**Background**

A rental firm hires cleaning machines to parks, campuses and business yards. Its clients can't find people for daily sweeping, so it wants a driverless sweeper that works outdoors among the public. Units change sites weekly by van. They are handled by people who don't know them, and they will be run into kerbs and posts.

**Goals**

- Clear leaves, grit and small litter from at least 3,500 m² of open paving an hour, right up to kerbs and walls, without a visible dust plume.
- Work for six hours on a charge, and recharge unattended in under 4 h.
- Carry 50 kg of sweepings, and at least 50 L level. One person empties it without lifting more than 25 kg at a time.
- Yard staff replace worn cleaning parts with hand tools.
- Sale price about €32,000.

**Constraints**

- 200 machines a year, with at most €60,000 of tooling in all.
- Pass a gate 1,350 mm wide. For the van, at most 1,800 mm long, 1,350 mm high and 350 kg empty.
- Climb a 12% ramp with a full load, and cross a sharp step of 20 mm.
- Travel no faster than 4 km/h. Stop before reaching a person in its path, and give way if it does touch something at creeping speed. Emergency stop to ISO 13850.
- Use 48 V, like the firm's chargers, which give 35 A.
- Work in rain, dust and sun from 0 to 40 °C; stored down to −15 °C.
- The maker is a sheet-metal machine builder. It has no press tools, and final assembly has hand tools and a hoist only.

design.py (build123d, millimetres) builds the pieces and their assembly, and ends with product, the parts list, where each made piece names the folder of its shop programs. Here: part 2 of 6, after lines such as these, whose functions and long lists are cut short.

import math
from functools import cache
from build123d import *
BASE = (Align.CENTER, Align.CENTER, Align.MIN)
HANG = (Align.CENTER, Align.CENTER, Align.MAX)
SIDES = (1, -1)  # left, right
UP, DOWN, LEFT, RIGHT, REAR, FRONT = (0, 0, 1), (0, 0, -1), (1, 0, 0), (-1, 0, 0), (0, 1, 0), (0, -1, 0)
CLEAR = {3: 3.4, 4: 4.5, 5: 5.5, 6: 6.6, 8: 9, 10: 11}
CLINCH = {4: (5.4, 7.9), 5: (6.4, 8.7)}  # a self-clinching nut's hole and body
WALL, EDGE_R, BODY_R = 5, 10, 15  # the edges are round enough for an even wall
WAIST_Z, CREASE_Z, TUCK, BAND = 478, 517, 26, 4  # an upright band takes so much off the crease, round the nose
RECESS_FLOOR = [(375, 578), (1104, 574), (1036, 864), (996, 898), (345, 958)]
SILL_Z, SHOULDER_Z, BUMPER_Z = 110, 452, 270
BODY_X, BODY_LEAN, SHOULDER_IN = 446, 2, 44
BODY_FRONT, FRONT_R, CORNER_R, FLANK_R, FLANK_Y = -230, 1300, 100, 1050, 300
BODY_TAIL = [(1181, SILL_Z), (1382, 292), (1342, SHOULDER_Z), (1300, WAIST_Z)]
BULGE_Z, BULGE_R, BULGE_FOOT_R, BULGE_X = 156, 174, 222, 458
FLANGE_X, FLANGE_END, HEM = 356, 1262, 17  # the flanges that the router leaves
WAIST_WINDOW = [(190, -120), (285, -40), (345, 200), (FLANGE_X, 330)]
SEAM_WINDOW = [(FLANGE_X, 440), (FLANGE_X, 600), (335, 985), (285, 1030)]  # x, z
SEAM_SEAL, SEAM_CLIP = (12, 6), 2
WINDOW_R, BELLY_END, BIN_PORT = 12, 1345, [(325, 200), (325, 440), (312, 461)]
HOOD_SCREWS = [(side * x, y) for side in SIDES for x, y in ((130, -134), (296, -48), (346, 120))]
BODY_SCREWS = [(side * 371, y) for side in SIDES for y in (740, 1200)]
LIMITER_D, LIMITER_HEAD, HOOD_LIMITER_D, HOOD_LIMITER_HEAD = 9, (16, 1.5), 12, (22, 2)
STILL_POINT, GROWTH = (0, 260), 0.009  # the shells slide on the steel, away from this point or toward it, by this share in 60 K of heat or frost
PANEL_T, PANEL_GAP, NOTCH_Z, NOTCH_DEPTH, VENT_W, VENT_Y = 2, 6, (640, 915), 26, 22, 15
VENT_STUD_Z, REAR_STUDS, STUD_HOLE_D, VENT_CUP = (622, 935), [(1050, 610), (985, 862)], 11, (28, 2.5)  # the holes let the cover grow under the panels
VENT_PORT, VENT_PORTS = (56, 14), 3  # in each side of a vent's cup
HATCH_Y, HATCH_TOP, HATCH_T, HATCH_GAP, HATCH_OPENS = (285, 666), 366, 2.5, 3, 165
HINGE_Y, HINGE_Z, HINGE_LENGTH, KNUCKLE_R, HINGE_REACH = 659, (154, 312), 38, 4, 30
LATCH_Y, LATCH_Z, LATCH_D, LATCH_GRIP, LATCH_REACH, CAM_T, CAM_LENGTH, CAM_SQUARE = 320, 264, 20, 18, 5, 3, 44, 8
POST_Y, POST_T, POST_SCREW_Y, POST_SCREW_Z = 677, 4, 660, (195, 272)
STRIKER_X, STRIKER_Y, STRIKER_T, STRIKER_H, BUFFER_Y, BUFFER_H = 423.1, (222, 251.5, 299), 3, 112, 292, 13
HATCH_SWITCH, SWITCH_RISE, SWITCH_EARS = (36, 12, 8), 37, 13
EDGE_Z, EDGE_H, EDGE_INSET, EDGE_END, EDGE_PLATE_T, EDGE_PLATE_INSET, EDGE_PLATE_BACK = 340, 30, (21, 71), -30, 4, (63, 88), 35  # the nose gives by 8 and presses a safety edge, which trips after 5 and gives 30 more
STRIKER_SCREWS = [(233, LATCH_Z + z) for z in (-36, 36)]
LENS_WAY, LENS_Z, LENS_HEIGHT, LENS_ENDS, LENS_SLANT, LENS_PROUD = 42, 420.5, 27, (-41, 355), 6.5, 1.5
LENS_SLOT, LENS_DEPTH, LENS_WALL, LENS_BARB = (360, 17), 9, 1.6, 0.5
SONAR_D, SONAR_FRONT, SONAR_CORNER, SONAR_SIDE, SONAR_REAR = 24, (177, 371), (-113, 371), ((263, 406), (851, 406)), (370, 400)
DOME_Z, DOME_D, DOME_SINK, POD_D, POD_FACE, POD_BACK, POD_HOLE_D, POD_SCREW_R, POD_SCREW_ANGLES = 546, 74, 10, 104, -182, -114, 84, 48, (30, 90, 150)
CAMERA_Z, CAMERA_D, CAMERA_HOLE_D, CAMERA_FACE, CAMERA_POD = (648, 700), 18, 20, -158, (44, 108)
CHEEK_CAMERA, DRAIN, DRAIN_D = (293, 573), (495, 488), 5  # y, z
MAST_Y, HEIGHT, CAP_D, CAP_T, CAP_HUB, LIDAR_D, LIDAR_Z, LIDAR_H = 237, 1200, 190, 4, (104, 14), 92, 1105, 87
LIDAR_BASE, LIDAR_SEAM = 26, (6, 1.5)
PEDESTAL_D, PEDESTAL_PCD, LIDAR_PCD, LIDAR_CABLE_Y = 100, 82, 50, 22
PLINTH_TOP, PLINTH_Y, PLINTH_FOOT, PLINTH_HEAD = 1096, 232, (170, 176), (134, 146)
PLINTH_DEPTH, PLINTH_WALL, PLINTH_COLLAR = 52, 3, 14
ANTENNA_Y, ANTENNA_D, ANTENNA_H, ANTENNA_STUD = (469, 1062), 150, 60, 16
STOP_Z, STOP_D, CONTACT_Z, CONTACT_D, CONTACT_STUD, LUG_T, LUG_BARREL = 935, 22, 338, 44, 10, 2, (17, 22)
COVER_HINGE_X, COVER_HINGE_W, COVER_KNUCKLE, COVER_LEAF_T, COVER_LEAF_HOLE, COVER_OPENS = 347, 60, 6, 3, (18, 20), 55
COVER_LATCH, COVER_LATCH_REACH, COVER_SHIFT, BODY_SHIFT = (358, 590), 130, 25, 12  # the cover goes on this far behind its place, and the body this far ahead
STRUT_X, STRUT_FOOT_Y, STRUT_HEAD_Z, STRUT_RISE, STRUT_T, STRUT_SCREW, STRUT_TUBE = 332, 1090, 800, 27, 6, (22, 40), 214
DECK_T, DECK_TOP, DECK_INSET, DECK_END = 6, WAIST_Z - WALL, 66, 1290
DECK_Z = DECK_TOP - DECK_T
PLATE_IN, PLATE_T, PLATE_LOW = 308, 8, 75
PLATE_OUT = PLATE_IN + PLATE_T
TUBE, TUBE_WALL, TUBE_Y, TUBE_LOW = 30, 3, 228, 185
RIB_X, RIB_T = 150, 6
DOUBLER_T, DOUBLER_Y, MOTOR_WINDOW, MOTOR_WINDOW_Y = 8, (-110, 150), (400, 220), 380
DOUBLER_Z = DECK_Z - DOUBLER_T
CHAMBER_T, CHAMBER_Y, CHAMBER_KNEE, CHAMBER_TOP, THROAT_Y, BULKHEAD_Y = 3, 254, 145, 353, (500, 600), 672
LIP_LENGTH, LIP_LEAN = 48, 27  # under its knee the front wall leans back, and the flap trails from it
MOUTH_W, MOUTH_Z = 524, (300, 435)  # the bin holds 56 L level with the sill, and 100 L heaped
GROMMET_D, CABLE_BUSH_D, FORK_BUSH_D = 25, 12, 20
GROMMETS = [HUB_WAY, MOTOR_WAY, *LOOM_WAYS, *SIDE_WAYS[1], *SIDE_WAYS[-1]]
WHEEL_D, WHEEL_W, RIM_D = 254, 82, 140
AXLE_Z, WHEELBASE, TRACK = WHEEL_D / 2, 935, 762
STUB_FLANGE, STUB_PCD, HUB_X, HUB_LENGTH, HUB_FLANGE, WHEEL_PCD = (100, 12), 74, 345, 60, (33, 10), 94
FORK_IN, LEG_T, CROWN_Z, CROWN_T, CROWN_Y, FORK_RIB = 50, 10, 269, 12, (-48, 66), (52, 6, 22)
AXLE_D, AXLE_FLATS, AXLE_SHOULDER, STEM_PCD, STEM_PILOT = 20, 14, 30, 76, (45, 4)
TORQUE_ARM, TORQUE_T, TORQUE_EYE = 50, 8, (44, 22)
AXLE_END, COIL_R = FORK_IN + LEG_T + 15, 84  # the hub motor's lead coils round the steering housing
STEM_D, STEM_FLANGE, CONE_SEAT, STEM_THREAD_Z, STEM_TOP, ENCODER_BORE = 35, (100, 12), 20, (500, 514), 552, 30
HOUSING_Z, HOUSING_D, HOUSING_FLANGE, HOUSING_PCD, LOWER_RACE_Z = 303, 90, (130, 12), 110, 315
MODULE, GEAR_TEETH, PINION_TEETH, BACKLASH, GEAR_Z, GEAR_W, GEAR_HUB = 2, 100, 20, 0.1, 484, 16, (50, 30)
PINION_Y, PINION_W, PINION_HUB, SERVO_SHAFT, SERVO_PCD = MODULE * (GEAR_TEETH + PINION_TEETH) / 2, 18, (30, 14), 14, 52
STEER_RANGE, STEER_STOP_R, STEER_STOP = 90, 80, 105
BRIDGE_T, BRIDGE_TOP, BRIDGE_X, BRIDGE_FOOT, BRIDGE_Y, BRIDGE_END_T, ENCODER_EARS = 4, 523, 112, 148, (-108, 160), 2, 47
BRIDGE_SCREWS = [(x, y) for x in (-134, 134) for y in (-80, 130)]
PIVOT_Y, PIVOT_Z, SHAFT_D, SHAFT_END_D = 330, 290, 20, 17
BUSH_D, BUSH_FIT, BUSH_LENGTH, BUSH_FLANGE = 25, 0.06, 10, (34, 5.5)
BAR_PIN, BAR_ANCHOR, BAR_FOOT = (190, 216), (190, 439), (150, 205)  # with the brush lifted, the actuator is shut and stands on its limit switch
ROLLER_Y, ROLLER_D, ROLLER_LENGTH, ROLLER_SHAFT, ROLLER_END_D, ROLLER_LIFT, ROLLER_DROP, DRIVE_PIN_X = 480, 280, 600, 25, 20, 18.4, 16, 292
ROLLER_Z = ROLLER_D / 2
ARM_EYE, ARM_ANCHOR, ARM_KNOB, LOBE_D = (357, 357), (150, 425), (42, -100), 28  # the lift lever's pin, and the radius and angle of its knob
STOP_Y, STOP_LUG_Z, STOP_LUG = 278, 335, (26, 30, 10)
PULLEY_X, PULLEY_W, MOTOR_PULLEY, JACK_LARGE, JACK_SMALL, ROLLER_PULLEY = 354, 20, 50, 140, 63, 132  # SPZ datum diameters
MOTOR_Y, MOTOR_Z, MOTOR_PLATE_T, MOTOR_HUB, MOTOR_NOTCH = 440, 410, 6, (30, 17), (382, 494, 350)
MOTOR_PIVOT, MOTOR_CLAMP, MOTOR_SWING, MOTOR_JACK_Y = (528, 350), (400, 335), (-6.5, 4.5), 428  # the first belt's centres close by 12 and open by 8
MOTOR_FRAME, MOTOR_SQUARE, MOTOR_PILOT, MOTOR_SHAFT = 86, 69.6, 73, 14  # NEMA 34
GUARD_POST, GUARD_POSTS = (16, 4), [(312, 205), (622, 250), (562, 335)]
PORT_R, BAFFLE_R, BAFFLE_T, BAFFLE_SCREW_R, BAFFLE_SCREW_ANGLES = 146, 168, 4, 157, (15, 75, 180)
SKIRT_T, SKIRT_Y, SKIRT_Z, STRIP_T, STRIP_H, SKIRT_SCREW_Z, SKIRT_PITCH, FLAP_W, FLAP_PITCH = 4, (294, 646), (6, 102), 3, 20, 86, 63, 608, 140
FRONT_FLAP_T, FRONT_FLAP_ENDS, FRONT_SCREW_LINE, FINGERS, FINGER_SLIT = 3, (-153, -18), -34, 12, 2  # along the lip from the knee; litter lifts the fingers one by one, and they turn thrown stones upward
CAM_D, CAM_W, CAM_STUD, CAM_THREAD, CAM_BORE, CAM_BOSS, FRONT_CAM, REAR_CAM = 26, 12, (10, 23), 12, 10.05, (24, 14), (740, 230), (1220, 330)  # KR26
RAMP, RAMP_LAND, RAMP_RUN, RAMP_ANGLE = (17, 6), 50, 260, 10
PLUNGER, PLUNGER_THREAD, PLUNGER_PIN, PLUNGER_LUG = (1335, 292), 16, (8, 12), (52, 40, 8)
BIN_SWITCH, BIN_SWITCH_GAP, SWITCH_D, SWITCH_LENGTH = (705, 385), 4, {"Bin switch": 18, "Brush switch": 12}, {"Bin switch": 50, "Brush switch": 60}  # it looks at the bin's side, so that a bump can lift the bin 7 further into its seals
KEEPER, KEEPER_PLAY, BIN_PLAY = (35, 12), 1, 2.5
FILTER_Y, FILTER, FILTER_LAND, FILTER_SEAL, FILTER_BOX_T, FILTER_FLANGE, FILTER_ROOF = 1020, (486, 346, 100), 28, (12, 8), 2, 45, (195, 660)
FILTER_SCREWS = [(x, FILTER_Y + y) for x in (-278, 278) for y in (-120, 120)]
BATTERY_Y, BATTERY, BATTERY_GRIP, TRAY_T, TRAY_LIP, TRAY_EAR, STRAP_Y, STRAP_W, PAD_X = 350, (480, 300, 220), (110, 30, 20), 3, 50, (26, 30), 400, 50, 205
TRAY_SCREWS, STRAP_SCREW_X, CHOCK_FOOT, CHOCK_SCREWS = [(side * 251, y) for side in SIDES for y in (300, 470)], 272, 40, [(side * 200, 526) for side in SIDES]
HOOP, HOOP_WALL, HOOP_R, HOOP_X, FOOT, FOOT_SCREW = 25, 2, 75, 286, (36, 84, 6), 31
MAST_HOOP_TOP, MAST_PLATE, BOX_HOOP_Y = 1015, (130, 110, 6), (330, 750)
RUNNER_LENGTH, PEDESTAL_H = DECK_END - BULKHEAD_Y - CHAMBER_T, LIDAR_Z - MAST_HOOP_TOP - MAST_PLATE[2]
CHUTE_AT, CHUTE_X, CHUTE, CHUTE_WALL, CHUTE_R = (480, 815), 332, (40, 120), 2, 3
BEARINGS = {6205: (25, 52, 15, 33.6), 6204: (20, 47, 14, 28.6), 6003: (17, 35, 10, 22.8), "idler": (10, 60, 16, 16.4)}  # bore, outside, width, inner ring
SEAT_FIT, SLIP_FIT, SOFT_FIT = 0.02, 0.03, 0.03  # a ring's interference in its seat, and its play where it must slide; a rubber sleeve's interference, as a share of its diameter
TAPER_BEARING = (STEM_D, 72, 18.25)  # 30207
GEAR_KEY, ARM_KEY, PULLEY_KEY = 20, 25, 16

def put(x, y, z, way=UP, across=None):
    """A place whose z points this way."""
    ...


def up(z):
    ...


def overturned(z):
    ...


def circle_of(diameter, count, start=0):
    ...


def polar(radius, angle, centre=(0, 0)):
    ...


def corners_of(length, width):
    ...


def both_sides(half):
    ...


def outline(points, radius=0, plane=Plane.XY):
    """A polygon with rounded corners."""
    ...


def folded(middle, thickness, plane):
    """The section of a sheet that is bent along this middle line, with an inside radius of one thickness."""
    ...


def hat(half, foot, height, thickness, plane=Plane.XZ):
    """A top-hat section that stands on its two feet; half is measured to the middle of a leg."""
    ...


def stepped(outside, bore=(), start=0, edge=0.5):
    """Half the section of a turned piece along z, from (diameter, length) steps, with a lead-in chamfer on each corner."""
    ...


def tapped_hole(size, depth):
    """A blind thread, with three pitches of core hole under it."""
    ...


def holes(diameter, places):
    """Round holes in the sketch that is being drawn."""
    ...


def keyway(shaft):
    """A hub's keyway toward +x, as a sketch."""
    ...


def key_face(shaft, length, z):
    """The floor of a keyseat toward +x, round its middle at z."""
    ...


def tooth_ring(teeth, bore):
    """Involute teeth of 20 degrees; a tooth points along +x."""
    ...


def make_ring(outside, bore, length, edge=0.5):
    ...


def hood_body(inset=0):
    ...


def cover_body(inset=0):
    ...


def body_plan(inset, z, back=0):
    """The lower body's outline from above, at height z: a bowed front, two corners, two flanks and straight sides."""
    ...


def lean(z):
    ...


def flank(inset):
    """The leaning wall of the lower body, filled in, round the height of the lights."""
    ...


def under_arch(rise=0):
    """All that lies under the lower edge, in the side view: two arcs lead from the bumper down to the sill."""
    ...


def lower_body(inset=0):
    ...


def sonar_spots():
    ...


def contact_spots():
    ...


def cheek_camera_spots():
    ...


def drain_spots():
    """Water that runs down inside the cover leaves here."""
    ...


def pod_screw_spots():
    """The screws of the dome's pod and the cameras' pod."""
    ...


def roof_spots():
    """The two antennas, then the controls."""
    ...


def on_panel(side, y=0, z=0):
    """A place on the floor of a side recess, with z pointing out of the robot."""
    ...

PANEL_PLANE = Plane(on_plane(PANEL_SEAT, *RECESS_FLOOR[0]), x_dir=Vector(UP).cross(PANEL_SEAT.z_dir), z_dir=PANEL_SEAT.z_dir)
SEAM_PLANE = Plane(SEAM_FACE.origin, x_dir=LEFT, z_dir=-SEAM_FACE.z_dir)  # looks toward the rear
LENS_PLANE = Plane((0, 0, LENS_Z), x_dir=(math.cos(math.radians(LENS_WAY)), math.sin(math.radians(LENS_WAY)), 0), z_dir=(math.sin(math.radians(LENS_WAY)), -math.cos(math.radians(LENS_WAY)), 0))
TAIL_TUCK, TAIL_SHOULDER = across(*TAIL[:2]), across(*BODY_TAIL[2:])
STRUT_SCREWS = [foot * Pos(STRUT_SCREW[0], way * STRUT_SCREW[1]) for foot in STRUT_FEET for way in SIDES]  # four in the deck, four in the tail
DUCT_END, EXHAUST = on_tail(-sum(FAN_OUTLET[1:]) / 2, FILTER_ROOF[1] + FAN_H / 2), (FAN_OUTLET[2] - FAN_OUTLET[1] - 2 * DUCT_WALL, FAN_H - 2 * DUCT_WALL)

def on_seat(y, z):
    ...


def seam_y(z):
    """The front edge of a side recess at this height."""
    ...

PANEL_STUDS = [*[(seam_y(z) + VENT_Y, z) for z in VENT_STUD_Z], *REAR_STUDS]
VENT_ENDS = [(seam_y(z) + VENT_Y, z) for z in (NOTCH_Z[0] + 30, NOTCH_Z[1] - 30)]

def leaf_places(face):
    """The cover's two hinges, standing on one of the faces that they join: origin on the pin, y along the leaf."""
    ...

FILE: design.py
def leaf_screws(face):
    return [place * Pos(x, COVER_LEAF_HOLE[1], -COVER_KNUCKLE) for place in leaf_places(face) for x in (-COVER_LEAF_HOLE[0], COVER_LEAF_HOLE[0])]


def growth_slots(points, width):
    """Seen from above: each lies along the way that the shell grows there."""
    with BuildSketch() as slots:
        for point in points:
            way = Vector(point) - Vector(STILL_POINT)
            with Locations(point):
                SlotCenterToCenter(math.ceil(2 * GROWTH * way.length), width, rotation=math.degrees(math.atan2(way.Y, way.X)))
    return slots.sketch.faces()


def notch(x, y, half, ahead, behind):
    """In the edge of a flange, round something that stands at x, y."""
    return outline([(x + across, y + along) for across, along in ((-40, -ahead), (half, -ahead), (half, behind), (-40, behind))] if x > 0 else
                   [(x + across, y + along) for across, along in ((-half, -ahead), (40, -ahead), (40, behind), (-half, behind))], WINDOW_R)


LATCH_NOTCH = (*COVER_LATCH, 20, 20 + COVER_SHIFT, CAM_LENGTH + 2 - COVER_SHIFT)


def waist_window(end):
    return outline(both_sides([*WAIST_WINDOW, (FLANGE_X, end)]), WINDOW_R).face()


def body_window():
    return (waist_window(FLANGE_END) + notch(*LATCH_NOTCH)).face()


def cover_window():
    """With room for the latch, and for the heads of the body's screws."""
    window = outline(both_sides([(FLANGE_X, WAIST_WINDOW[-1][1]), (FLANGE_X, FLANGE_END)]), WINDOW_R)
    return (window + [notch(*LATCH_NOTCH), *[notch(x, y, 12, 16 + COVER_SHIFT, 16) for x, y in BODY_SCREWS]]).face()


def exhaust_window():
    with BuildSketch() as window:
        RectangleRounded(*EXHAUST, 7)
    return window.sketch.face()


def seam_window():
    """In the plane of the seam."""
    stretch = 1 / abs(SEAM_PLANE.y_dir.Z)
    return outline(both_sides([(x, (CREASE_Z - z) * stretch) for x, z in SEAM_WINDOW]), WINDOW_R).face()


def belly_window():
    with BuildSketch() as window:
        add(body_plan(HEM, 0))
        split(bisect_by=Plane.XZ.offset(-BELLY_END), keep=Keep.TOP)
        fillet(window.vertices().group_by(Axis.Y)[-1], WINDOW_R)
    return window.sketch.face()


def hatch_window(gap=0):
    """In the side view."""
    return outline([(HATCH_Y[0] + gap, 60), (HATCH_Y[1] - gap, 60), (HATCH_Y[1] - gap, HATCH_TOP - gap), (HATCH_Y[0] + gap, HATCH_TOP - gap)], WINDOW_R - gap).face()


def bin_window():
    """In the view from the front."""
    return outline(both_sides(BIN_PORT), WINDOW_R / 2 + 1).face()


def vent_window():
    """On the floor of a side recess: it airs the room under the cover, and the fingers lift the cover by it."""
    with BuildSketch() as vent:
        SlotArc(Edge.make_line(*[on_seat(*end) for end in VENT_ENDS]), VENT_W)
    return vent.sketch.face()


def lens_slot(length=0, height=0):
    """The slot of a light, larger by so much, in the plane that faces its corner."""
    with BuildSketch() as slot:
        with Locations((sum(LENS_ENDS) / 2, 0)):
            RectangleRounded(LENS_SLOT[0] + length, LENS_SLOT[1] + height, 6 + height / 2)
    return slot.sketch.face()


def through(plane, face, start, end):
    """The room that a cutter clears along the plane's normal."""
    return Solid.extrude(plane.offset(start) * face, plane.z_dir * (end - start))


def wall_holes(diameter, places):
    with Locations(*places):
        Cylinder(diameter / 2, 2 * WALL + 4, mode=Mode.SUBTRACT)


def waist_slots(points, width):
    add([through(Plane.XY, slot, WAIST_Z - WALL - 1, WAIST_Z + WALL + 1) for slot in growth_slots(points, width)], mode=Mode.SUBTRACT)


def make_hood():
    with BuildPart() as hood:
        add(hood_body())
        add(hood_body(WALL), mode=Mode.SUBTRACT)
        add(through(Plane.XY, waist_window(2 * FLANK_Y), WAIST_Z - 1, WAIST_Z + 2 * WALL), mode=Mode.SUBTRACT)
        add(through(SEAM_PLANE, seam_window(), -2 * WALL, 1), mode=Mode.SUBTRACT)
        with Locations(put(0, MAST_Y, PLINTH_TOP)):
            Hole(PEDESTAL_D / 2 + 3, 60)
        for z, diameter in ((DOME_Z, POD_HOLE_D), *[(z, CAMERA_HOLE_D) for z in CAMERA_Z]):
            with Locations(put(0, POD_FACE, z, FRONT)):
                Hole(diameter / 2, 80)
        wall_holes(SONAR_D, cheek_camera_spots())
        wall_holes(CLEAR[4], [place for places in pod_screw_spots().values() for place in places])
        waist_slots(HOOD_SCREWS, HOOD_LIMITER_D)
    return hood.part


def make_rear_cover():
    with BuildPart() as cover:
        add(cover_body())
        add(cover_body(WALL), mode=Mode.SUBTRACT)
        add(through(Plane.XY, cover_window(), WAIST_Z - 1, WAIST_Z + 2 * WALL), mode=Mode.SUBTRACT)
        add(through(SEAM_PLANE, seam_window(), -1, 2 * WALL), mode=Mode.SUBTRACT)
        vent = through(PANEL_PLANE, vent_window(), -WALL - 1, 1)
        add([vent, vent.mirror(Plane.YZ)], mode=Mode.SUBTRACT)
        add(through(Plane(DUCT_END), exhaust_window(), -WALL - 1, 1), mode=Mode.SUBTRACT)
        wall_holes(STUD_HOLE_D, [on_panel(side, *stud) for side in SIDES for stud in PANEL_STUDS])
        wall_holes(CLEAR[5], leaf_screws(TAIL_TUCK))
        wall_holes(DRAIN_D, drain_spots())
        wall_holes(ANTENNA_STUD + 0.5, roof_spots()[:2])
        wall_holes(STOP_D + 0.5, roof_spots()[2:])
        wall_holes(LIMITER_D, STRUT_SCREWS[4:])
    return cover.part


def make_lower_body():
    with BuildPart() as body:
        add(lower_body())
        add(lower_body(WALL), mode=Mode.SUBTRACT)
        add(through(Plane.XY, body_window(), WAIST_Z - 2 * WALL, WAIST_Z + 1), mode=Mode.SUBTRACT)
        add(through(Plane.XY, belly_window(), 0, BUMPER_Z + 2 * WALL), mode=Mode.SUBTRACT)
        add(through(Plane.XZ, bin_window(), -1400, -BODY_TAIL[-1][0]), mode=Mode.SUBTRACT)
        for window in (through(Plane.YZ, hatch_window(), BODY_X - HEM - 8, BULGE_X), through(LENS_PLANE, lens_slot(), 0, 600)):
            add([window, window.mirror(Plane.YZ)], mode=Mode.SUBTRACT)
        wall_holes(SONAR_D, sonar_spots())
        wall_holes(CLEAR[CONTACT_STUD], contact_spots())
        wall_holes(CLEAR[5], leaf_screws(TAIL_SHOULDER))
        waist_slots(HOOD_SCREWS, HOOD_LIMITER_D + 1)
        waist_slots(BODY_SCREWS, LIMITER_D)
    return body.part


# ================================================================ panels, hatches and what is set into the shells

def make_seam_seal():
    """A push-on seal round the edge of the hood's rear opening; the hood's face is z = 0."""
    width, thickness = SEAM_SEAL
    with BuildPart() as seal:
        for z, height, reach in ((-WALL - SEAM_CLIP, SEAM_CLIP, width / 2), (-WALL, WALL, 0), (0, thickness, width)):
            with BuildSketch(Plane.XY.offset(z)):
                add(offset(seam_window(), reach, mode=Mode.PRIVATE) if reach else seam_window())
                offset(seam_window(), -SEAM_CLIP, mode=Mode.SUBTRACT)
                split(bisect_by=Plane.XZ.offset(WAIST_Z + EDGE_R + SEAM_CLIP - CREASE_Z), keep=Keep.TOP)
            extrude(amount=height)
    return seal.part


def make_side_panel():
    with BuildPart() as panel:
        with BuildSketch():
            Polygon(*[on_seat(*corner) for corner in RECESS_FLOOR], align=None)
            offset(amount=-PANEL_GAP, kind=Kind.INTERSECTION)
            low, high = NOTCH_Z
            Polygon(*[on_seat(seam_y(z) + deep, z) for z, deep in ((low, 0), (low + 24, NOTCH_DEPTH), (high - 24, NOTCH_DEPTH), (high, 0))], align=None, mode=Mode.SUBTRACT)
            fillet(vertices(), 4)
            holes(5, [on_seat(*stud) for stud in PANEL_STUDS])
        extrude(amount=PANEL_T)
    return panel.part


def make_vent_cup():
    """Behind a vent: air turns out through its top and sides, and rain that blows in runs down its back and out again. Its origin lies on the lower stud, and +x points to the upper one."""
    (depth, wall), studs = VENT_CUP, [on_seat(*stud) for stud in PANEL_STUDS[:2]]
    span, (low, high) = math.dist(*studs), [math.dist(studs[0], on_seat(*end)) for end in VENT_ENDS]
    with BuildPart() as cup:
        with BuildSketch():
            SlotCenterPoint((span / 2, 0), (0, 0), VENT_W + 2 * wall)
            holes(CLEAR[5], [(0, 0), (span, 0)])
        extrude(amount=wall)
        for width, height, mode in ((VENT_W + 2 * wall, depth, Mode.ADD), (VENT_W, depth - wall, Mode.SUBTRACT)):
            with BuildSketch():
                SlotCenterPoint(((low + high + VENT_W) / 2, 0), (low, 0), width)
            extrude(amount=height, mode=mode)
        with Locations((high + VENT_W, 0, wall)):
            Box(VENT_W, 2 * VENT_W, depth, align=(Align.MIN, Align.CENTER, Align.MIN), mode=Mode.SUBTRACT)
        with BuildSketch(Plane.XZ):
            with Locations(((low + high + VENT_W) / 2, depth / 2)), GridLocations(VENT_PORT[0] + 8, 0, VENT_PORTS, 1):
                RectangleRounded(*VENT_PORT, 3)
        extrude(amount=VENT_W, both=True, mode=Mode.SUBTRACT)
    return cup.part


def hatch_plane(side):
    """The outer face of the lower body's side: its x and y are the side view's, and z points to the left."""
    tilt = math.radians(BODY_LEAN)
    return Plane((side * (BODY_X - lean(0)), 0, 0), x_dir=REAR, z_dir=(math.cos(tilt), 0, side * math.sin(tilt)))


def on_hatch(side, y, z):
    """A place on a hatch, with z pointing out and x to the rear."""
    return hatch_plane(side).location * Location((y, z, 0), (0 if side > 0 else 180, 0, 0))


def make_hatch():
    with BuildPart() as hatch:
        with BuildSketch():
            add(hatch_window(HATCH_GAP))
            add(under_arch(), mode=Mode.SUBTRACT)
            with Locations(*[(HATCH_Y[1], z) for z in HINGE_Z]):
                RectangleRounded(2 * (HATCH_Y[1] - HINGE_Y + KNUCKLE_R + 1), HINGE_LENGTH + 2, 1.5, mode=Mode.SUBTRACT)
            holes(LATCH_D + 0.3, [(LATCH_Y, LATCH_Z)])
        extrude(amount=HATCH_T)
    return hatch.part


@cache
def make_hatch_hinge(moving):
    """A weld-on hinge; its pin runs along y, in the hatch's outer face."""
    middle = HINGE_LENGTH / 2
    with BuildPart() as hinge:
        with BuildSketch(Plane.XZ):
            Circle(KNUCKLE_R)
            if moving:
                Polygon((0, 0), (0, -KNUCKLE_R), (-6, -HATCH_T - 3), (-32, -HATCH_T - 3), (-32, -HATCH_T), (-3, -HATCH_T), align=None)
                holes(4.1, [(0, 0)])
            else:
                Polygon((-3, 0), (-3, -HINGE_REACH), (POST_Y - HINGE_Y, -HINGE_REACH), (POST_Y - HINGE_Y, 8 - HINGE_REACH), (3, 8 - HINGE_REACH), (3, 0), align=None)
        extrude(amount=middle / 2 - 0.1 if moving else middle, both=True)
        if not moving:
            Box(20, middle, 16, mode=Mode.SUBTRACT)
            Cylinder(2, HINGE_LENGTH, rotation=(90, 0, 0))
    return hinge.part


def make_hinge_post(side):
    """Carries a hatch from the side plate."""
    low, high = HINGE_Z[0] - 28, HINGE_Z[1] + 32
    reach = [BODY_X - lean(z) - HINGE_REACH + 12 - PLATE_OUT for z in (low, high)]
    with BuildPart() as post:
        extrude(folded([(POST_T / 2, POST_SCREW_Y - 10), (POST_T / 2, POST_Y + POST_T / 2), (reach[0], POST_Y + POST_T / 2)], POST_T, Plane.XY.offset(low)), high - low)
        split(bisect_by=Plane((reach[0], 0, low), z_dir=(high - low, 0, reach[0] - reach[1])), keep=Keep.BOTTOM)
        with Locations(*[put(POST_T, POST_SCREW_Y, z, LEFT) for z in POST_SCREW_Z]):
            Hole(CLEAR[6] / 2, POST_T)
        if side < 0:
            mirror(about=Plane.YZ, mode=Mode.REPLACE)
    return post.part


def make_striker():
    (front, web, end), reach = STRIKER_Y, STRIKER_X + STRIKER_T / 2 - PLATE_OUT
    with BuildPart() as striker:
        extrude(folded([(STRIKER_T / 2, front), (STRIKER_T / 2, web), (reach, web), (reach, end)], STRIKER_T, Plane.XY), STRIKER_H / 2, both=True)
        with Locations(*[put(reach + STRIKER_T / 2, BUFFER_Y, way * SWITCH_RISE + z, LEFT) for way in SIDES for z in (-SWITCH_EARS, SWITCH_EARS)]):  # the hatch's switch takes the upper pair
            Hole(2, STRIKER_T)
        with Locations(*[put(STRIKER_T, y, z - LATCH_Z, LEFT) for y, z in STRIKER_SCREWS]):
            Hole(CLEAR[6] / 2, STRIKER_T)
    return striker.part


@cache
def make_hatch_switch():
    """Senses the steel hatch; +x points up."""
    length, width, height = HATCH_SWITCH
    with BuildPart() as switch:
        with BuildSketch():
            RectangleRounded(length, width, 2)
            holes(CLEAR[4], [(-SWITCH_EARS, 0), (SWITCH_EARS, 0)])
        extrude(amount=8 - STRIKER_T)
        Box(2 * SWITCH_EARS - 10, width, height, align=BASE)
    return switch.part


def nose_band(outer, inner, back=0):
    """Between two insets from the lower body's outline, round the nose; the inner one lies so far further back."""
    return (body_plan(outer, 0) - body_plan(inner, 0, back)).split(Plane.XZ.offset(-EDGE_END), Keep.TOP)


def make_edge_plate():
    with BuildPart() as plate:
        extrude(nose_band(*EDGE_PLATE_INSET, EDGE_PLATE_BACK), EDGE_PLATE_T, UP)
        with Locations(*HOOD_SCREWS):  # they and their key pass here
            Hole(6.5)
    return plate.part


def make_safety_edge():
    with BuildPart() as edge:
        extrude(nose_band(*EDGE_INSET), EDGE_H / 2, both=True)
        extrude(nose_band(*EDGE_PLATE_INSET), EDGE_PLATE_T / 2, both=True, mode=Mode.SUBTRACT)
    return edge.part


@cache
def make_latch_housing(reach):
    """A quarter-turn latch, whose knob stands off by reach; the panel's face is z = 0."""
    with BuildPart() as housing:
        revolve(stepped([(LATCH_D, LATCH_GRIP - 0.1), (28, 4), (22, reach)], [(12.1, LATCH_GRIP + 3.9 + reach)], start=0.1 - LATCH_GRIP), Axis.Z)
    return housing.part


@cache
def make_latch_knob(reach):
    with BuildPart() as knob:
        revolve(stepped([(12, LATCH_GRIP + 4.1 + reach), (16, 2), (30, 6)], start=-LATCH_GRIP, edge=0), Axis.Z)
        with PolarLocations(18, 6):
            Cylinder(6, 30 + reach, align=BASE, mode=Mode.SUBTRACT)
        with Locations((0, 0, -LATCH_GRIP)):
            Box(CAM_SQUARE, CAM_SQUARE, CAM_T - 0.2, align=HANG)
        with Locations(overturned(-LATCH_GRIP - CAM_T)):
            Hole(2.5, 12)
    return knob.part


@cache
def make_latch_cam():
    with BuildPart() as cam:
        with BuildSketch():
            SlotCenterPoint(((10 - CAM_LENGTH) / 2, 0), (0, 0), 20)
            Rectangle(CAM_SQUARE + 0.2, CAM_SQUARE + 0.2, mode=Mode.SUBTRACT)
        extrude(amount=CAM_T)
        for side in SIDES:  # ramps that draw the panel shut
            extrude(outline([(side * 4, CAM_T), (side * 10, CAM_T), (side * 10, 1)], plane=Plane.YZ.offset(-12)), CAM_LENGTH, RIGHT, mode=Mode.SUBTRACT)
    return cam.part


@cache
def make_buffer():
    with BuildPart() as buffer:
        Cone(4.2, 5, BUFFER_H, align=HANG)
    return buffer.part


@cache
def make_cover_leaf(moving):
    """Half a butt hinge; its pin runs along x."""
    with BuildPart() as leaf:
        with Locations((0, 0, -COVER_KNUCKLE)):
            Box(COVER_HINGE_W, COVER_LEAF_HOLE[1] + 8, COVER_LEAF_T, align=(Align.CENTER, Align.MIN, Align.MIN))
        Cylinder(COVER_KNUCKLE + 1, COVER_HINGE_W, rotation=(0, 90, 0), mode=Mode.SUBTRACT)
        width = COVER_HINGE_W / 3
        with Locations(*[(x, 0, 0) for x in ((0,) if moving else (-width, width))]):
            Cylinder(COVER_KNUCKLE - 0.2, width - 0.1, rotation=(0, 90, 0))
            with Locations((0, 0, -COVER_KNUCKLE)):
                Box(width - 0.1, 10, COVER_LEAF_T, align=(Align.CENTER, Align.MIN, Align.MIN))
        Cylinder(3.05 if moving else 3, COVER_HINGE_W - 1, rotation=(0, 90, 0), mode=Mode.SUBTRACT if moving else Mode.ADD)
        with Locations(*[(x, COVER_LEAF_HOLE[1], 0) for x in (-COVER_LEAF_HOLE[0], COVER_LEAF_HOLE[0])]):
            Hole(CLEAR[5] / 2)
    return leaf.part


def make_strut_foot():
    with BuildPart() as foot:
        extrude(folded([(STRUT_SCREW[0] + 10, STRUT_T / 2), (STRUT_T / 2, STRUT_T / 2), (STRUT_T / 2, STRUT_RISE + 13)], STRUT_T, Plane.XZ), STRUT_SCREW[1] + 10, both=True)
        with Locations(*[(STRUT_SCREW[0], y, STRUT_T) for y in (-STRUT_SCREW[1], STRUT_SCREW[1])]):
            Hole(3, STRUT_T)
        with Locations(put(STRUT_T, 0, STRUT_RISE, LEFT)):
            Hole(4.1, STRUT_T)
    return foot.part


def make_lens(side):
    """A light's lens: a lip outside, and a channel that clips into the slot."""
    (start, end), half = LENS_ENDS, LENS_HEIGHT / 2
    lip = outline([(start - LENS_SLANT, -half), (end - LENS_SLANT, -half), (end + LENS_SLANT, half), (start + LENS_SLANT, half)], 1.5).face()
    with BuildPart() as lens:
        add(through(LENS_PLANE, lens_slot(-1, -0.3), 0, 600) & flank(-LENS_PROUD / 2) - flank(LENS_DEPTH))
        add((through(LENS_PLANE, lip, 0, 600) & flank(-LENS_PROUD)) - flank(0))
        add((through(LENS_PLANE, lens_slot(-20, 2 * LENS_BARB), 0, 600) & flank(WALL + 0.2)) - flank(WALL + 2))
        add(through(LENS_PLANE, lens_slot(-1 - 2 * LENS_WALL, -0.3 - 2 * LENS_WALL), 0, 600) & flank(0.5), mode=Mode.SUBTRACT)
        if side < 0:
            mirror(about=Plane.YZ, mode=Mode.REPLACE)
    return lens.part


def make_led_strip():
    """A potted LED strip, as it lies in the lens; its middle is z = 0."""
    height = LENS_SLOT[1] - 0.3 - 2 * LENS_WALL
    with BuildPart() as strip:
        extrude(body_plan(lean(LENS_Z) + 1.5, 0) - body_plan(lean(LENS_Z) + 7.5, 0), height / 2, both=True)
        add(up(-LENS_Z) * through(LENS_PLANE, lens_slot(-20, 20), 0, 600), mode=Mode.INTERSECT)
    return strip.part


@cache
def make_sonar():
    """A flush sensor in its rubber sleeve; the shell's face is z = 0."""
    with BuildPart() as sonar:
        revolve(stepped([(SONAR_D * (1 + SOFT_FIT), 22), (30, 2)], start=-22), Axis.Z)
        with BuildSketch(Plane.XY.offset(2)):
            Circle(12)
            holes(22, [(0, 0)])
        extrude(amount=-0.8, mode=Mode.SUBTRACT)
    return sonar.part


@cache
def make_camera(diameter, bezel):
    with BuildPart() as camera:
        revolve(stepped([(diameter * (1 + SOFT_FIT), 44), (bezel, 2)], start=-44), Axis.Z)
        with Locations((0, 0, -5)):
            Sphere(8.5)
    return camera.part


def pilot_holes(places):
    with Locations(*[place * overturned(-1) for place in places]):
        Hole(1.7, 10)


def make_dome_pod():
    """The ring round the nose's lidar, and the cup that carries it."""
    with BuildPart() as pod:
        with Locations(put(0, POD_FACE, DOME_Z, REAR)):
            Cone(POD_D / 2, POD_D / 2 + 4, 32, align=BASE)
        fillet(pod.faces().sort_by(Axis.Y)[0].edges(), 1)
        add(hood_body(), mode=Mode.SUBTRACT)
        with Locations(put(0, POD_FACE, DOME_Z, REAR)):
            Cylinder(POD_HOLE_D / 2 - 0.5, POD_BACK - POD_FACE, align=BASE)
        with Locations(put(0, POD_FACE, DOME_Z, FRONT)):
            Hole(DOME_D / 2 + 0.3, POD_BACK - POD_FACE - 4)
            Hole(8)
            with Locations(*circle_of(48, 3, 90)):
                Hole(CLEAR[3] / 2)
        pilot_holes(pod_screw_spots()["dome"])
    return pod.part


def make_dome_lidar():
    with BuildPart() as lidar:
        Cylinder(DOME_D / 2, length := POD_BACK - 4 - POD_FACE - DOME_SINK, align=BASE)
        with Locations((0, 0, length)):
            Sphere(DOME_D / 2 - 1)
        with Locations(*[Pos(x, y) * overturned(0) for x, y in circle_of(48, 3, 90)]):
            Hole(1.5, 6)
    return lidar.part


def make_camera_pod():
    width, height = CAMERA_POD
    with BuildPart() as pod:
        for y, wider in ((CAMERA_FACE, -10), (CAMERA_FACE + 36, 8)):
            with BuildSketch(Plane(put(0, y, sum(CAMERA_Z) / 2, FRONT))):
                SlotOverall(height + wider, width + wider, rotation=90)
        loft()
        add(hood_body(), mode=Mode.SUBTRACT)
        with Locations(*[put(0, CAMERA_FACE, z, FRONT) for z in CAMERA_Z]):
            Hole(CAMERA_D / 2)
        pilot_holes(pod_screw_spots()["camera"])
    return pod.part


def plinth_body(inset=0):
    with BuildPart() as body:
        for z, size in ((PLINTH_TOP - PLINTH_DEPTH, PLINTH_FOOT), (PLINTH_TOP, PLINTH_HEAD)):
            with BuildSketch(Plane.XY.offset(z - inset)):
                with Locations((0, PLINTH_Y)):
                    RectangleRounded(size[0] - 1.4 * inset, size[1] - 1.4 * inset, 16 - 0.7 * inset)
        loft()
        fillet(body.faces().sort_by(Axis.Z)[-1].edges(), 4 - inset)
    return body.part


def make_plinth():
    """A soft boot: its collar grips the pedestal, and its skirt seals on the hood."""
    with BuildPart() as plinth:
        add(plinth_body())
        add(plinth_body(PLINTH_WALL), mode=Mode.SUBTRACT)
        add(hood_body(), mode=Mode.SUBTRACT)
        with BuildSketch(Plane.XY.offset(PLINTH_TOP - PLINTH_WALL)):
            with Locations((0, MAST_Y)):
                Circle((bore := PEDESTAL_D * (1 - SOFT_FIT) / 2) + PLINTH_WALL)
        extrude(amount=PLINTH_WALL - PLINTH_COLLAR, taper=1)
        with Locations((0, MAST_Y, PLINTH_TOP)):
            Hole(bore, PLINTH_COLLAR)
    return plinth.part


LIDAR_SCREWS = circle_of(LIDAR_PCD, 3, 30)


def make_pedestal():
    with BuildPart() as pedestal:
        revolve(stepped([(PEDESTAL_D, PEDESTAL_H)], [(64, PEDESTAL_H - 10), (0, 10)]), Axis.Z)
        with Locations((0, 0, PEDESTAL_H)), Locations(*LIDAR_SCREWS):
            Hole(CLEAR[4] / 2, 10)
        with Locations((0, LIDAR_CABLE_Y, PEDESTAL_H)):
            Hole(7, 10)
        with Locations(*[Pos(x, y) * overturned(0) for x, y in circle_of(PEDESTAL_PCD, 4, 45)]):
            tapped_hole(6, 12)
    return pedestal.part


def make_roof_lidar():
    """A foot ring, a finned base and the window."""
    foot, seam = LIDAR_SEAM
    with BuildPart() as lidar:
        revolve(stepped([(LIDAR_D + 4, foot), (LIDAR_D + 1, seam), (LIDAR_D + 4, LIDAR_BASE - foot - seam), (LIDAR_D, LIDAR_H - LIDAR_BASE)]), Axis.Z)
        with Locations((0, 0, foot + seam / 2)), PolarLocations(LIDAR_D / 2 + 2, 7, -30, 84):
            Box(6, 4, 14, align=BASE, mode=Mode.SUBTRACT)
        with Locations(*[Pos(x, y) * overturned(0) for x, y in LIDAR_SCREWS]):
            Hole(2, 8)
    return lidar.part


def make_lidar_cap():
    diameter, height = CAP_HUB
    with BuildPart() as cap:
        revolve(stepped([(diameter, height), (CAP_D, CAP_T)], edge=1), Axis.Z)
        with Locations(overturned(0)):
            Hole(LIDAR_D / 2 + 0.1, LIDAR_Z + LIDAR_H - HEIGHT + CAP_T + height)
        with Locations(*cap_screws()):
            Hole(2, 7)
    return cap.part


def cap_screws():
    return [Rot(0, 0, turn) * put(CAP_HUB[0] / 2, 0, 5, LEFT) for turn in (90, 210, 330)]


@cache
def make_antenna():
    rim = ANTENNA_H - 26
    with BuildPart() as antenna:
        with BuildSketch(Plane.XZ):
            with BuildLine():
                Polyline((0, ANTENNA_H), (0, -20), (ANTENNA_STUD / 2, -20), (ANTENNA_STUD / 2, 0), (34, 0), (34, 12), (ANTENNA_D / 2, rim - 8), (ANTENNA_D / 2, rim))
                TangentArc((0, ANTENNA_H), (ANTENNA_D / 2, rim), tangent=(1, 0))
            make_face()
        revolve(axis=Axis.Z)
    return antenna.part


def make_stop_button():
    with BuildPart() as button:
        revolve(stepped([(STOP_D, 42), (32, 4), (20, 8), (40, 12)], start=-42, edge=1), Axis.Z)
    return button.part


def make_key_switch():
    with BuildPart() as switch:
        revolve(stepped([(STOP_D, 42), (30, 6)], start=-42, edge=1), Axis.Z)
        with Locations((0, 0, 6)):
            Box(12, 2, 2, align=HANG, mode=Mode.SUBTRACT)
    return switch.part


def make_start_button():
    with BuildPart() as button:
        revolve(stepped([(STOP_D, 42), (30, 6), (20, 3)], start=-42, edge=1), Axis.Z)
    return button.part


def make_sounder():
    with BuildPart() as sounder:
        revolve(stepped([(STOP_D, 42), (30, 10)], start=-42, edge=1), Axis.Z)
        with Locations((0, 0, 10)), PolarLocations(8, 6):
            Hole(1.5, 3)
    return sounder.part


def make_charging_socket():
    """With its cap on."""
    with BuildPart() as socket:
        revolve(stepped([(STOP_D, 42), (32, 3), (28, 14)], start=-42, edge=1), Axis.Z)
    return socket.part


@cache
def make_contact():
    with BuildPart() as contact:
        revolve(stepped([(CONTACT_STUD, 22), (7.6, 3), (CONTACT_D, 5)], start=-25), Axis.Z)
    return contact.part


@cache
def make_cable_lug():
    """A right-angled ring lug; its barrel lies toward -x."""
    off, length = LUG_BARREL
    with BuildPart() as lug:
        with BuildSketch():
            Circle(9)
            SlotCenterPoint((-off / 2, 0), (0, 0), 10)
            holes(CONTACT_STUD + 0.5, [(0, 0)])
        extrude(amount=LUG_T)
        with Locations((-off, 0, 0)):
            Cylinder(4, length, align=BASE)
    return lug.part

# ================================================================ chassis: a weldment

ROLLER = (ROLLER_Y, ROLLER_Z)
BAFFLE_SCREWS = [polar(BAFFLE_SCREW_R, angle, ROLLER) for angle in BAFFLE_SCREW_ANGLES]
POST_SCREWS = [(POST_SCREW_Y, z) for z in POST_SCREW_Z]
STUB_BOLTS = [(WHEELBASE + y, AXLE_Z + z) for y, z in circle_of(STUB_PCD, 4, 45)]
SKIRT_SCREWS = [SKIRT_Y[1] - 20 - k * SKIRT_PITCH for k in (0, 1, 2, 4, 5)]  # none where the arm comes down
FLAP_SCREWS = [(k - 2) * FLAP_PITCH for k in range(5)]
LIP = put(0, CHAMBER_Y + CHAMBER_T / 2, CHAMBER_KNEE, FRONT) * Rot(LIP_LEAN, 0, 0) * up(CHAMBER_T / 2)  # the lip's front face
STEER_STOPS = [(side * STEER_STOP_R * math.sin(math.radians(STEER_STOP)), -STEER_STOP_R * math.cos(math.radians(STEER_STOP))) for side in SIDES]
FEET = [(side * HOOP_X, y) for y in (MAST_Y, *BOX_HOOP_Y) for side in SIDES]
FOOT_SCREWS = [(x, y + way * FOOT_SCREW) for x, y in FEET for way in SIDES]
STRAP_SCREWS = [(side * STRAP_SCREW_X, STRAP_Y) for side in SIDES]
MOTOR_SCREWS = corners_of(MOTOR_SQUARE, MOTOR_SQUARE)


def make_deck():
    with BuildPart() as deck:
        with BuildSketch():
            add(body_plan(DECK_INSET, 0))
            split(bisect_by=Plane.XZ.offset(-DECK_END), keep=Keep.TOP)
            fillet(vertices().group_by(Axis.Y)[-1], 10)
            with Locations((0, FILTER_Y)):
                RectangleRounded(FILTER[0] - 2 * FILTER_LAND, FILTER[1] - 2 * FILTER_LAND, 15, mode=Mode.SUBTRACT)
            with Locations((0, MOTOR_WINDOW_Y)):
                RectangleRounded(*MOTOR_WINDOW, 15, mode=Mode.SUBTRACT)  # the roller's motor is changed here
            holes(HOUSING_D + 0.4, [(0, 0)])
            holes(CLEAR[8], circle_of(HOUSING_PCD, 6) + STEER_STOPS)
            holes(6, BODY_SCREWS + BRIDGE_SCREWS + TRAY_SCREWS + CHOCK_SCREWS + STRAP_SCREWS + FOOT_SCREWS + FILTER_SCREWS)
            holes(CLEAR[6], HOOD_SCREWS + [tuple(place.position)[:2] for place in STRUT_SCREWS[:4]])
            with Locations((PLATE_OUT + 2, CHUTE_AT[0])):
                RectangleRounded(CHUTE_X + CHUTE[0] / 2 - CHUTE_WALL - PLATE_OUT - 2, CHUTE[1] - 2 * CHUTE_WALL, 3, align=(Align.MIN, Align.CENTER), mode=Mode.SUBTRACT)
            holes(LATCH_D + 0.3, [COVER_LATCH])
            holes(GROMMET_D, GROMMETS)
        extrude(amount=DECK_T)
    return deck.part


def make_doubler():
    """Leads the front wheel's load from the steering housing into the nose ribs."""
    with BuildPart() as doubler:
        with BuildSketch():
            add(outline(both_sides([(RIB_X, y) for y in DOUBLER_Y]), 6))
            holes(HOUSING_D + 0.4, [(0, 0)])
            holes(CLEAR[8], circle_of(HOUSING_PCD, 6) + BRIDGE_SCREWS)
            holes(8, STEER_STOPS)
        extrude(amount=DOUBLER_T)
    return doubler.part


KEEPER_Y = PLUNGER[0] + PLUNGER_PIN[0] / 2 + KEEPER_PLAY


def make_side_plate():
    front, lobe, (notch_front, notch_rear, notch_low) = ARM_ANCHOR[0] - 20, STUB_FLANGE[0] / 2 + 5, MOTOR_NOTCH
    tongue = [(DECK_END, PLUNGER[1] - 12), (KEEPER_Y + KEEPER[0], PLUNGER[1] - 12), (KEEPER_Y + KEEPER[0], PLUNGER[1] + 12), (DECK_END, PLUNGER[1] + 40)]
    with BuildPart() as plate:
        with BuildSketch():
            Polygon((front, DECK_Z), (front, 405), (TUBE_Y - 8, 330), (TUBE_Y - 8, TUBE_LOW - 10), (CHAMBER_Y + 15, PLATE_LOW), (BULKHEAD_Y + 18, PLATE_LOW), (BULKHEAD_Y + 48, SILL_Z),
                    (WHEELBASE - lobe - 25, SILL_Z), (WHEELBASE - lobe, AXLE_Z - lobe), (WHEELBASE + lobe, AXLE_Z - lobe), (WHEELBASE + lobe + 25, SILL_Z), (1165, SILL_Z), (DECK_END, 235), *tongue, (DECK_END, DECK_Z),
                    (notch_rear, DECK_Z), (notch_rear, notch_low), (notch_front, notch_low), (notch_front, DECK_Z), align=None)
            fillet(vertices().filter_by(lambda corner: corner.Y < DECK_Z - 1), 6)
            holes(2 * PORT_R, [ROLLER])
            with Locations((sum(SKIRT_Y) / 2, SKIRT_Z[1] + 1)):
                RectangleRounded(SKIRT_Y[1] - SKIRT_Y[0] + 4, 50, 3, align=(Align.CENTER, Align.MAX), mode=Mode.SUBTRACT)
            holes(BUSH_D, [(PIVOT_Y, PIVOT_Z)])
            holes(8, [BAR_ANCHOR, ARM_ANCHOR, MOTOR_PIVOT, MOTOR_CLAMP])
            holes(6, BAFFLE_SCREWS + STRIKER_SCREWS + POST_SCREWS + GUARD_POSTS)
            holes(CAM_BORE, [REAR_CAM])
            holes(SWITCH_D["Bin switch"] + 0.3, [BIN_SWITCH])  # used on the right
            holes(CLEAR[10], STUB_BOLTS)
        extrude(amount=PLATE_T)
    return plate.part


def make_cross_tube():
    with BuildPart() as tube:
        with BuildSketch():
            RectangleRounded(TUBE, TUBE, 4)
            RectangleRounded(TUBE - 2 * TUBE_WALL, TUBE - 2 * TUBE_WALL, 1, mode=Mode.SUBTRACT)
        extrude(amount=PLATE_IN, both=True)
        Cylinder(3, TUBE, rotation=(90, 0, 0), align=BASE, mode=Mode.SUBTRACT)  # vent for welding
    return tube.part


def make_nose_rib():
    """Its nose carries the safety edge's plate."""
    rear, low, edge = TUBE_Y + TUBE, TUBE_LOW + TUBE, EDGE_Z + EDGE_PLATE_T / 2
    with BuildPart() as rib:
        extrude(outline([(-150, DECK_Z), (-146, edge), (-123, edge), (-100, DECK_Z - 40), (70, DECK_Z - 80), (TUBE_Y, low), (rear, low), (rear, DECK_Z - TUBE), (TUBE_Y, DECK_Z - TUBE), (TUBE_Y, DECK_Z)]), RIB_T)
    return rib.part


def make_chamber():
    """The front wall and roof round the roller; the roof rises to the bin's mouth."""
    front, top, throat = CHAMBER_Y + CHAMBER_T / 2, CHAMBER_TOP - CHAMBER_T / 2, MOUTH_Z[1] + CHAMBER_T
    with BuildPart() as chamber:
        extrude(folded([polar(LIP_LENGTH, LIP_LEAN - 90, (front, CHAMBER_KNEE)), (front, CHAMBER_KNEE), (front + top - CHAMBER_KNEE, top), (THROAT_Y[0], top), (THROAT_Y[1], throat), (BULKHEAD_Y, throat)], CHAMBER_T, Plane.YZ), PLATE_IN, both=True)
        with Locations(*[LIP * Pos(x, FRONT_SCREW_LINE) for x in FLAP_SCREWS]):
            Hole(CLINCH[5][0] / 2, CHAMBER_T)
    return chamber.part


def mouth():
    with BuildSketch() as opening:
        with Locations((0, sum(MOUTH_Z) / 2)):
            RectangleRounded(MOUTH_W, MOUTH_Z[1] - MOUTH_Z[0], 10)
    return opening.sketch


def make_bulkhead():
    with BuildPart() as bulkhead:
        with BuildSketch():
            Polygon(*both_sides([(PLATE_IN, PLATE_LOW), (PLATE_IN, DECK_Z)]), align=None)
            add(mouth(), mode=Mode.SUBTRACT)
            holes(CLINCH[5][0], [(x, SKIRT_SCREW_Z) for x in FLAP_SCREWS])
        extrude(amount=CHAMBER_T)
    return bulkhead.part


def make_motor_plate():
    """Swings on one screw and is clamped by the other, to tighten the first belt; both are reached through the right hatch."""
    (pivot_y, pivot_z), (clamp_y, clamp_z), half = MOTOR_PIVOT, MOTOR_CLAMP, MOTOR_FRAME / 2 + 4
    arm = Vector(MOTOR_CLAMP) - Vector(MOTOR_PIVOT)
    middle = math.degrees(math.atan2(arm.Y, arm.X)) % 360
    with BuildPart() as plate:
        with BuildSketch():
            Polygon((clamp_y - 10, clamp_z - 22), (clamp_y + 16, clamp_z - 22), (clamp_y + 20, MOTOR_Z - half - 6), (MOTOR_Y + half, MOTOR_Z - half - 6), (pivot_y - 10, pivot_z - 14), (pivot_y + 14, pivot_z - 14), (pivot_y + 14, pivot_z + 14),
                    (MOTOR_Y + half, MOTOR_Z + half), (MOTOR_Y - half, MOTOR_Z + half), (clamp_y - 16, clamp_z + 20), align=None)
            fillet(vertices(), 8)
            holes(MOTOR_PILOT + 0.3, [(MOTOR_Y, MOTOR_Z)])
            holes(CLEAR[6], [(MOTOR_Y + y, MOTOR_Z + z) for y, z in MOTOR_SCREWS])
            holes(8.2, [MOTOR_PIVOT])
            SlotArc(Edge.make_circle(arm.length, Plane(MOTOR_PIVOT), *[middle + turn for turn in MOTOR_SWING]), CLEAR[8], mode=Mode.SUBTRACT)
        extrude(amount=MOTOR_PLATE_T)
    return plate.part


def make_motor_spacer():
    return make_ring(22, 8.2, PULLEY_X - PLATE_OUT)


def make_ramp():
    """A cam follower rests on z = 0, in the middle of its land, and runs down its slope toward +y."""
    width, thickness = RAMP
    knee = (RAMP_LAND / 2, -thickness / 2)
    with BuildPart() as ramp:
        extrude(folded([(-RAMP_LAND / 2, knee[1]), knee, polar(RAMP_RUN, -RAMP_ANGLE, knee)], thickness, Plane.YZ), width / 2, both=True)
    return ramp.part


def make_stop_lug():
    with BuildPart() as lug:
        Box(*STOP_LUG, align=BASE)
        Hole(5)
    return lug.part


# ================================================================ wheels

def tyre(*inner):
    """Half the section of a wheel, from its centre's points."""
    with BuildSketch(Plane.XZ) as section:
        Polygon((RIM_D / 2, -WHEEL_W / 2), (WHEEL_D / 2, -WHEEL_W / 2), (WHEEL_D / 2, WHEEL_W / 2), (RIM_D / 2, WHEEL_W / 2), *inner, align=None)
        fillet(vertices().group_by(Axis.X)[-1], 8)
    return section.sketch


WHEEL_SEAT = HUB_X + sum(HUB_FLANGE)


def make_rear_wheel():
    disc = WHEEL_SEAT - TRACK / 2
    with BuildPart() as wheel:
        revolve(tyre((RIM_D / 2 - 3, disc + 5), (33.1, disc + 5), (33.1, disc), (RIM_D / 2 - 3, disc)), Axis.Z)
        with Locations(*circle_of(WHEEL_PCD, 4, 45)):
            Hole(CLEAR[8] / 2)
    return wheel.part


def make_stub_axle():
    bore = BEARINGS[6205][0]
    with BuildPart() as stub:
        revolve(stepped([STUB_FLANGE, (32, HUB_X - PLATE_OUT - STUB_FLANGE[1]), (bore, HUB_LENGTH - 0.5)]), Axis.Z)
        with Locations(*circle_of(STUB_PCD, 4, 45)):
            Hole(5)
        with Locations((0, 0, HUB_X + HUB_LENGTH - 0.5 - PLATE_OUT)):
            tapped_hole(10, 20)
    return stub.part


def make_wheel_hub():
    _, seat, width, _ = BEARINGS[6205]
    with BuildPart() as hub:
        revolve(stepped([(66, HUB_FLANGE[0]), (WHEEL_PCD + 22, HUB_FLANGE[1]), (66, HUB_LENGTH - sum(HUB_FLANGE))], [(seat - SEAT_FIT, width), (46, HUB_LENGTH - 2 * width), (seat - SEAT_FIT, width)]), Axis.Z)
        with Locations(*circle_of(WHEEL_PCD, 4, 45)):
            Hole(4)
    return hub.part


def make_axle_spacer():
    return make_ring(32, BEARINGS[6205][0] + 0.2, HUB_LENGTH - 2 * BEARINGS[6205][2], 0.3)


def make_front_wheel():
    """The hub motor's shell with its tyre."""
    half = [(RIM_D / 2 - 3, 30), (34, 30), (30, 40), (bore := AXLE_SHOULDER / 2 + 0.05, 40), (bore, 24), (82, 24)]
    with BuildPart() as wheel:
        revolve(tyre(*half, *[(r, -z) for r, z in reversed(half)]), Axis.Z)
        for side in SIDES:
            with Locations((0, 0, side * 30)), PolarLocations(54, 8):
                Cylinder(4, 6)
    return wheel.part


def make_hub_stator():
    """The hub motor's axle, with the stator, gearing and brake on it."""
    shoulder = FORK_IN - TORQUE_T
    with BuildPart() as stator:
        Cylinder(80, 47.6)
        Cylinder(AXLE_SHOULDER / 2, 2 * shoulder)
        Cylinder(AXLE_D / 2, 2 * AXLE_END)
        with Locations(*[(0, y * (AXLE_FLATS / 2 + 2), z * (shoulder + AXLE_END) / 2) for y in SIDES for z in SIDES]):
            Box(AXLE_D, 4, AXLE_END - shoulder, mode=Mode.SUBTRACT)
        with BuildSketch(Plane.XY.offset(AXLE_END)):  # a key turned here opens the brake, to push the robot
            RegularPolygon(3, 6, major_radius=False)
        extrude(amount=-8, mode=Mode.SUBTRACT)
    return stator.part


def make_torque_arm():
    """Its closed eye fits the axle's flats, and a screw ties its end to the fork's leg; +x points up."""
    with BuildPart() as arm:
        with BuildSketch():
            Circle(TORQUE_EYE[0] / 2)
            with Locations((TORQUE_ARM, 0)):
                Circle(TORQUE_EYE[1] / 2)
            Polygon(*[polar(diameter / 2, side * math.degrees(math.acos((TORQUE_EYE[0] - TORQUE_EYE[1]) / 2 / TORQUE_ARM)), (x, 0))
                      for side in SIDES for diameter, x in list(zip(TORQUE_EYE, (0, TORQUE_ARM)))[::-side]], align=None)
            Rectangle(AXLE_D + 0.2, AXLE_FLATS + 0.05, mode=Mode.SUBTRACT)
            holes(8, [(TORQUE_ARM, 0)])
        extrude(amount=TORQUE_T)
    return arm.part


# ================================================================ steering

STEM_Z = CROWN_Z + CROWN_T
UPPER_RACE_Z = DECK_TOP - TAPER_BEARING[2]
GEAR_TOP = DECK_TOP + GEAR_HUB[1]
GEAR_KEY_Z = DECK_TOP + GEAR_KEY / 2 + 1
ENCODER_LOCK = put(ENCODER_BORE / 2 + 8, 0, 25.6, LEFT)
PINION_Z = GEAR_Z - (PINION_W - GEAR_W) / 2


def make_fork_crown():
    with BuildPart() as crown:
        with BuildSketch():
            add(outline(both_sides([(FORK_IN + LEG_T + 6, CROWN_Y[0]), (FORK_IN + LEG_T + FORK_RIB[2] + 2, CROWN_Y[1])]), 6))
            with Locations((-COIL_R + 10, 0)):
                SlotCenterToCenter(20, FORK_BUSH_D + 2 * CROWN_T)
            holes(FORK_BUSH_D, [(-COIL_R, 0)])
            holes(STEM_PILOT[0] + 0.3, [(0, 0)])
            holes(CLEAR[10], circle_of(STEM_PCD, 4, 45))
        extrude(amount=CROWN_T)
    return crown.part


def make_fork_leg():
    front, rear, foot = CROWN_Y[0] + 8, CROWN_Y[1] - 4, AXLE_Z - 24
    with BuildPart() as leg:
        with BuildSketch():
            Polygon((front, CROWN_Z), (front, 215), (-22, foot), (rear - 22, foot), (rear, foot + 22), (rear, CROWN_Z), align=None)
            fillet(vertices().filter_by(lambda corner: corner.Y < CROWN_Z - 1), 8)
            with Locations((0, AXLE_Z + AXLE_D / 2)):
                RectangleRounded(AXLE_FLATS + 0.3, 50, 2, align=(Align.CENTER, Align.MAX), mode=Mode.SUBTRACT)
            holes(8.2, [(0, AXLE_Z + TORQUE_ARM)])
        extrude(amount=LEG_T)
    return leg.part


def make_fork_rib():
    with BuildPart() as rib:
        extrude(outline([(0, AXLE_Z), (8, AXLE_Z), (FORK_RIB[2], CROWN_Z), (0, CROWN_Z)]), FORK_RIB[1] / 2, both=True)
    return rib.part


def make_stem():
    """Only the lower cone is pressed on; the upper one slides, so that the locknut sets both."""
    low, high = STEM_THREAD_Z
    with BuildPart() as stem:
        revolve(stepped([STEM_PILOT, STEM_FLANGE, (45, LOWER_RACE_Z - STEM_Z - STEM_FLANGE[1]), (STEM_D + SEAT_FIT, CONE_SEAT), (STEM_D - SLIP_FIT, low - 4 - LOWER_RACE_Z - CONE_SEAT),
                         (STEM_D - 2.3, 4), (STEM_D, high - low), (ENCODER_BORE, STEM_TOP - high)], start=STEM_Z - STEM_PILOT[1]), Axis.Z)
        with Locations((0, 0, STEM_Z + STEM_FLANGE[1])), Locations(*circle_of(STEM_PCD, 4, 45)):
            Hole(5, STEM_FLANGE[1])
        extrude(key_face(STEM_D, GEAR_KEY, GEAR_KEY_Z), 10, mode=Mode.SUBTRACT)
    return stem.part


def make_steering_housing():
    _, seat, width = TAPER_BEARING
    low = LOWER_RACE_Z + width
    with BuildPart() as housing:
        revolve(stepped([(HOUSING_D, DOUBLER_Z - HOUSING_FLANGE[1] - HOUSING_Z), HOUSING_FLANGE, (HOUSING_D, DECK_TOP - DOUBLER_Z)], [(seat - SEAT_FIT, low - HOUSING_Z), (64, UPPER_RACE_Z - low), (seat - SEAT_FIT, width)], start=HOUSING_Z), Axis.Z)
        with Locations((0, 0, DOUBLER_Z)), Locations(*circle_of(HOUSING_PCD, 6)):
            Hole(4, HOUSING_FLANGE[1])
    return housing.part


def make_steering_gear():
    with BuildPart() as gear:
        extrude(up(GEAR_Z - DECK_TOP) * tooth_ring(GEAR_TEETH, GEAR_HUB[0] - 4), GEAR_W, UP)
        revolve(stepped([GEAR_HUB], [(STEM_D + 0.02, GEAR_HUB[1])]), Axis.Z)
        extrude(keyway(STEM_D), GEAR_HUB[1], mode=Mode.SUBTRACT)
        with Locations((0, -STEER_STOP_R)):
            Hole(4)
    return gear.part


def make_pinion():
    with BuildPart() as pinion:
        extrude(tooth_ring(PINION_TEETH, PINION_HUB[0] - 4), PINION_W, UP)
        revolve(stepped([(PINION_HUB[0], length := PINION_W + PINION_HUB[1])], [(SERVO_SHAFT + 0.02, length)]), Axis.Z)
        extrude(keyway(SERVO_SHAFT), length, mode=Mode.SUBTRACT)
        with Locations(put(-PINION_HUB[0] / 2, 0, PINION_W + PINION_HUB[1] / 2, RIGHT)):
            Hole(3, PINION_HUB[0] / 2)
    return pinion.part


def make_locknut():
    with BuildPart() as nut:
        revolve(stepped([(52, 8)], [(STEM_D, 8)]), Axis.Z)
        with PolarLocations(26, 4):
            Box(4, 5, 20, mode=Mode.SUBTRACT)
    return nut.part


def make_bridge():
    """Carries the steering servo and the stem's encoder, and covers the gears."""
    with BuildPart() as bridge:
        extrude(hat(BRIDGE_X, BRIDGE_FOOT, BRIDGE_TOP - DECK_TOP, BRIDGE_T, Plane.XZ.offset(-BRIDGE_Y[1])), BRIDGE_Y[1] - BRIDGE_Y[0])
        with Locations((0, 0), (0, PINION_Y)):
            Hole(20.1)
        with Locations((0, PINION_Y)), Locations(*circle_of(SERVO_PCD, 4, 45)):
            Hole(CLEAR[5] / 2)
        with Locations((-ENCODER_EARS, 0), (ENCODER_EARS, 0)):
            Hole(2)
        with Locations(*BRIDGE_SCREWS):
            Hole(CLEAR[6] / 2)
    return bridge.part


def make_bridge_end():
    with BuildPart() as end:
        extrude(outline(both_sides([(half := BRIDGE_X + BRIDGE_T / 2, 0), (half, BRIDGE_TOP - DECK_TOP)]), 2 * BRIDGE_T), BRIDGE_END_T)
    return end.part
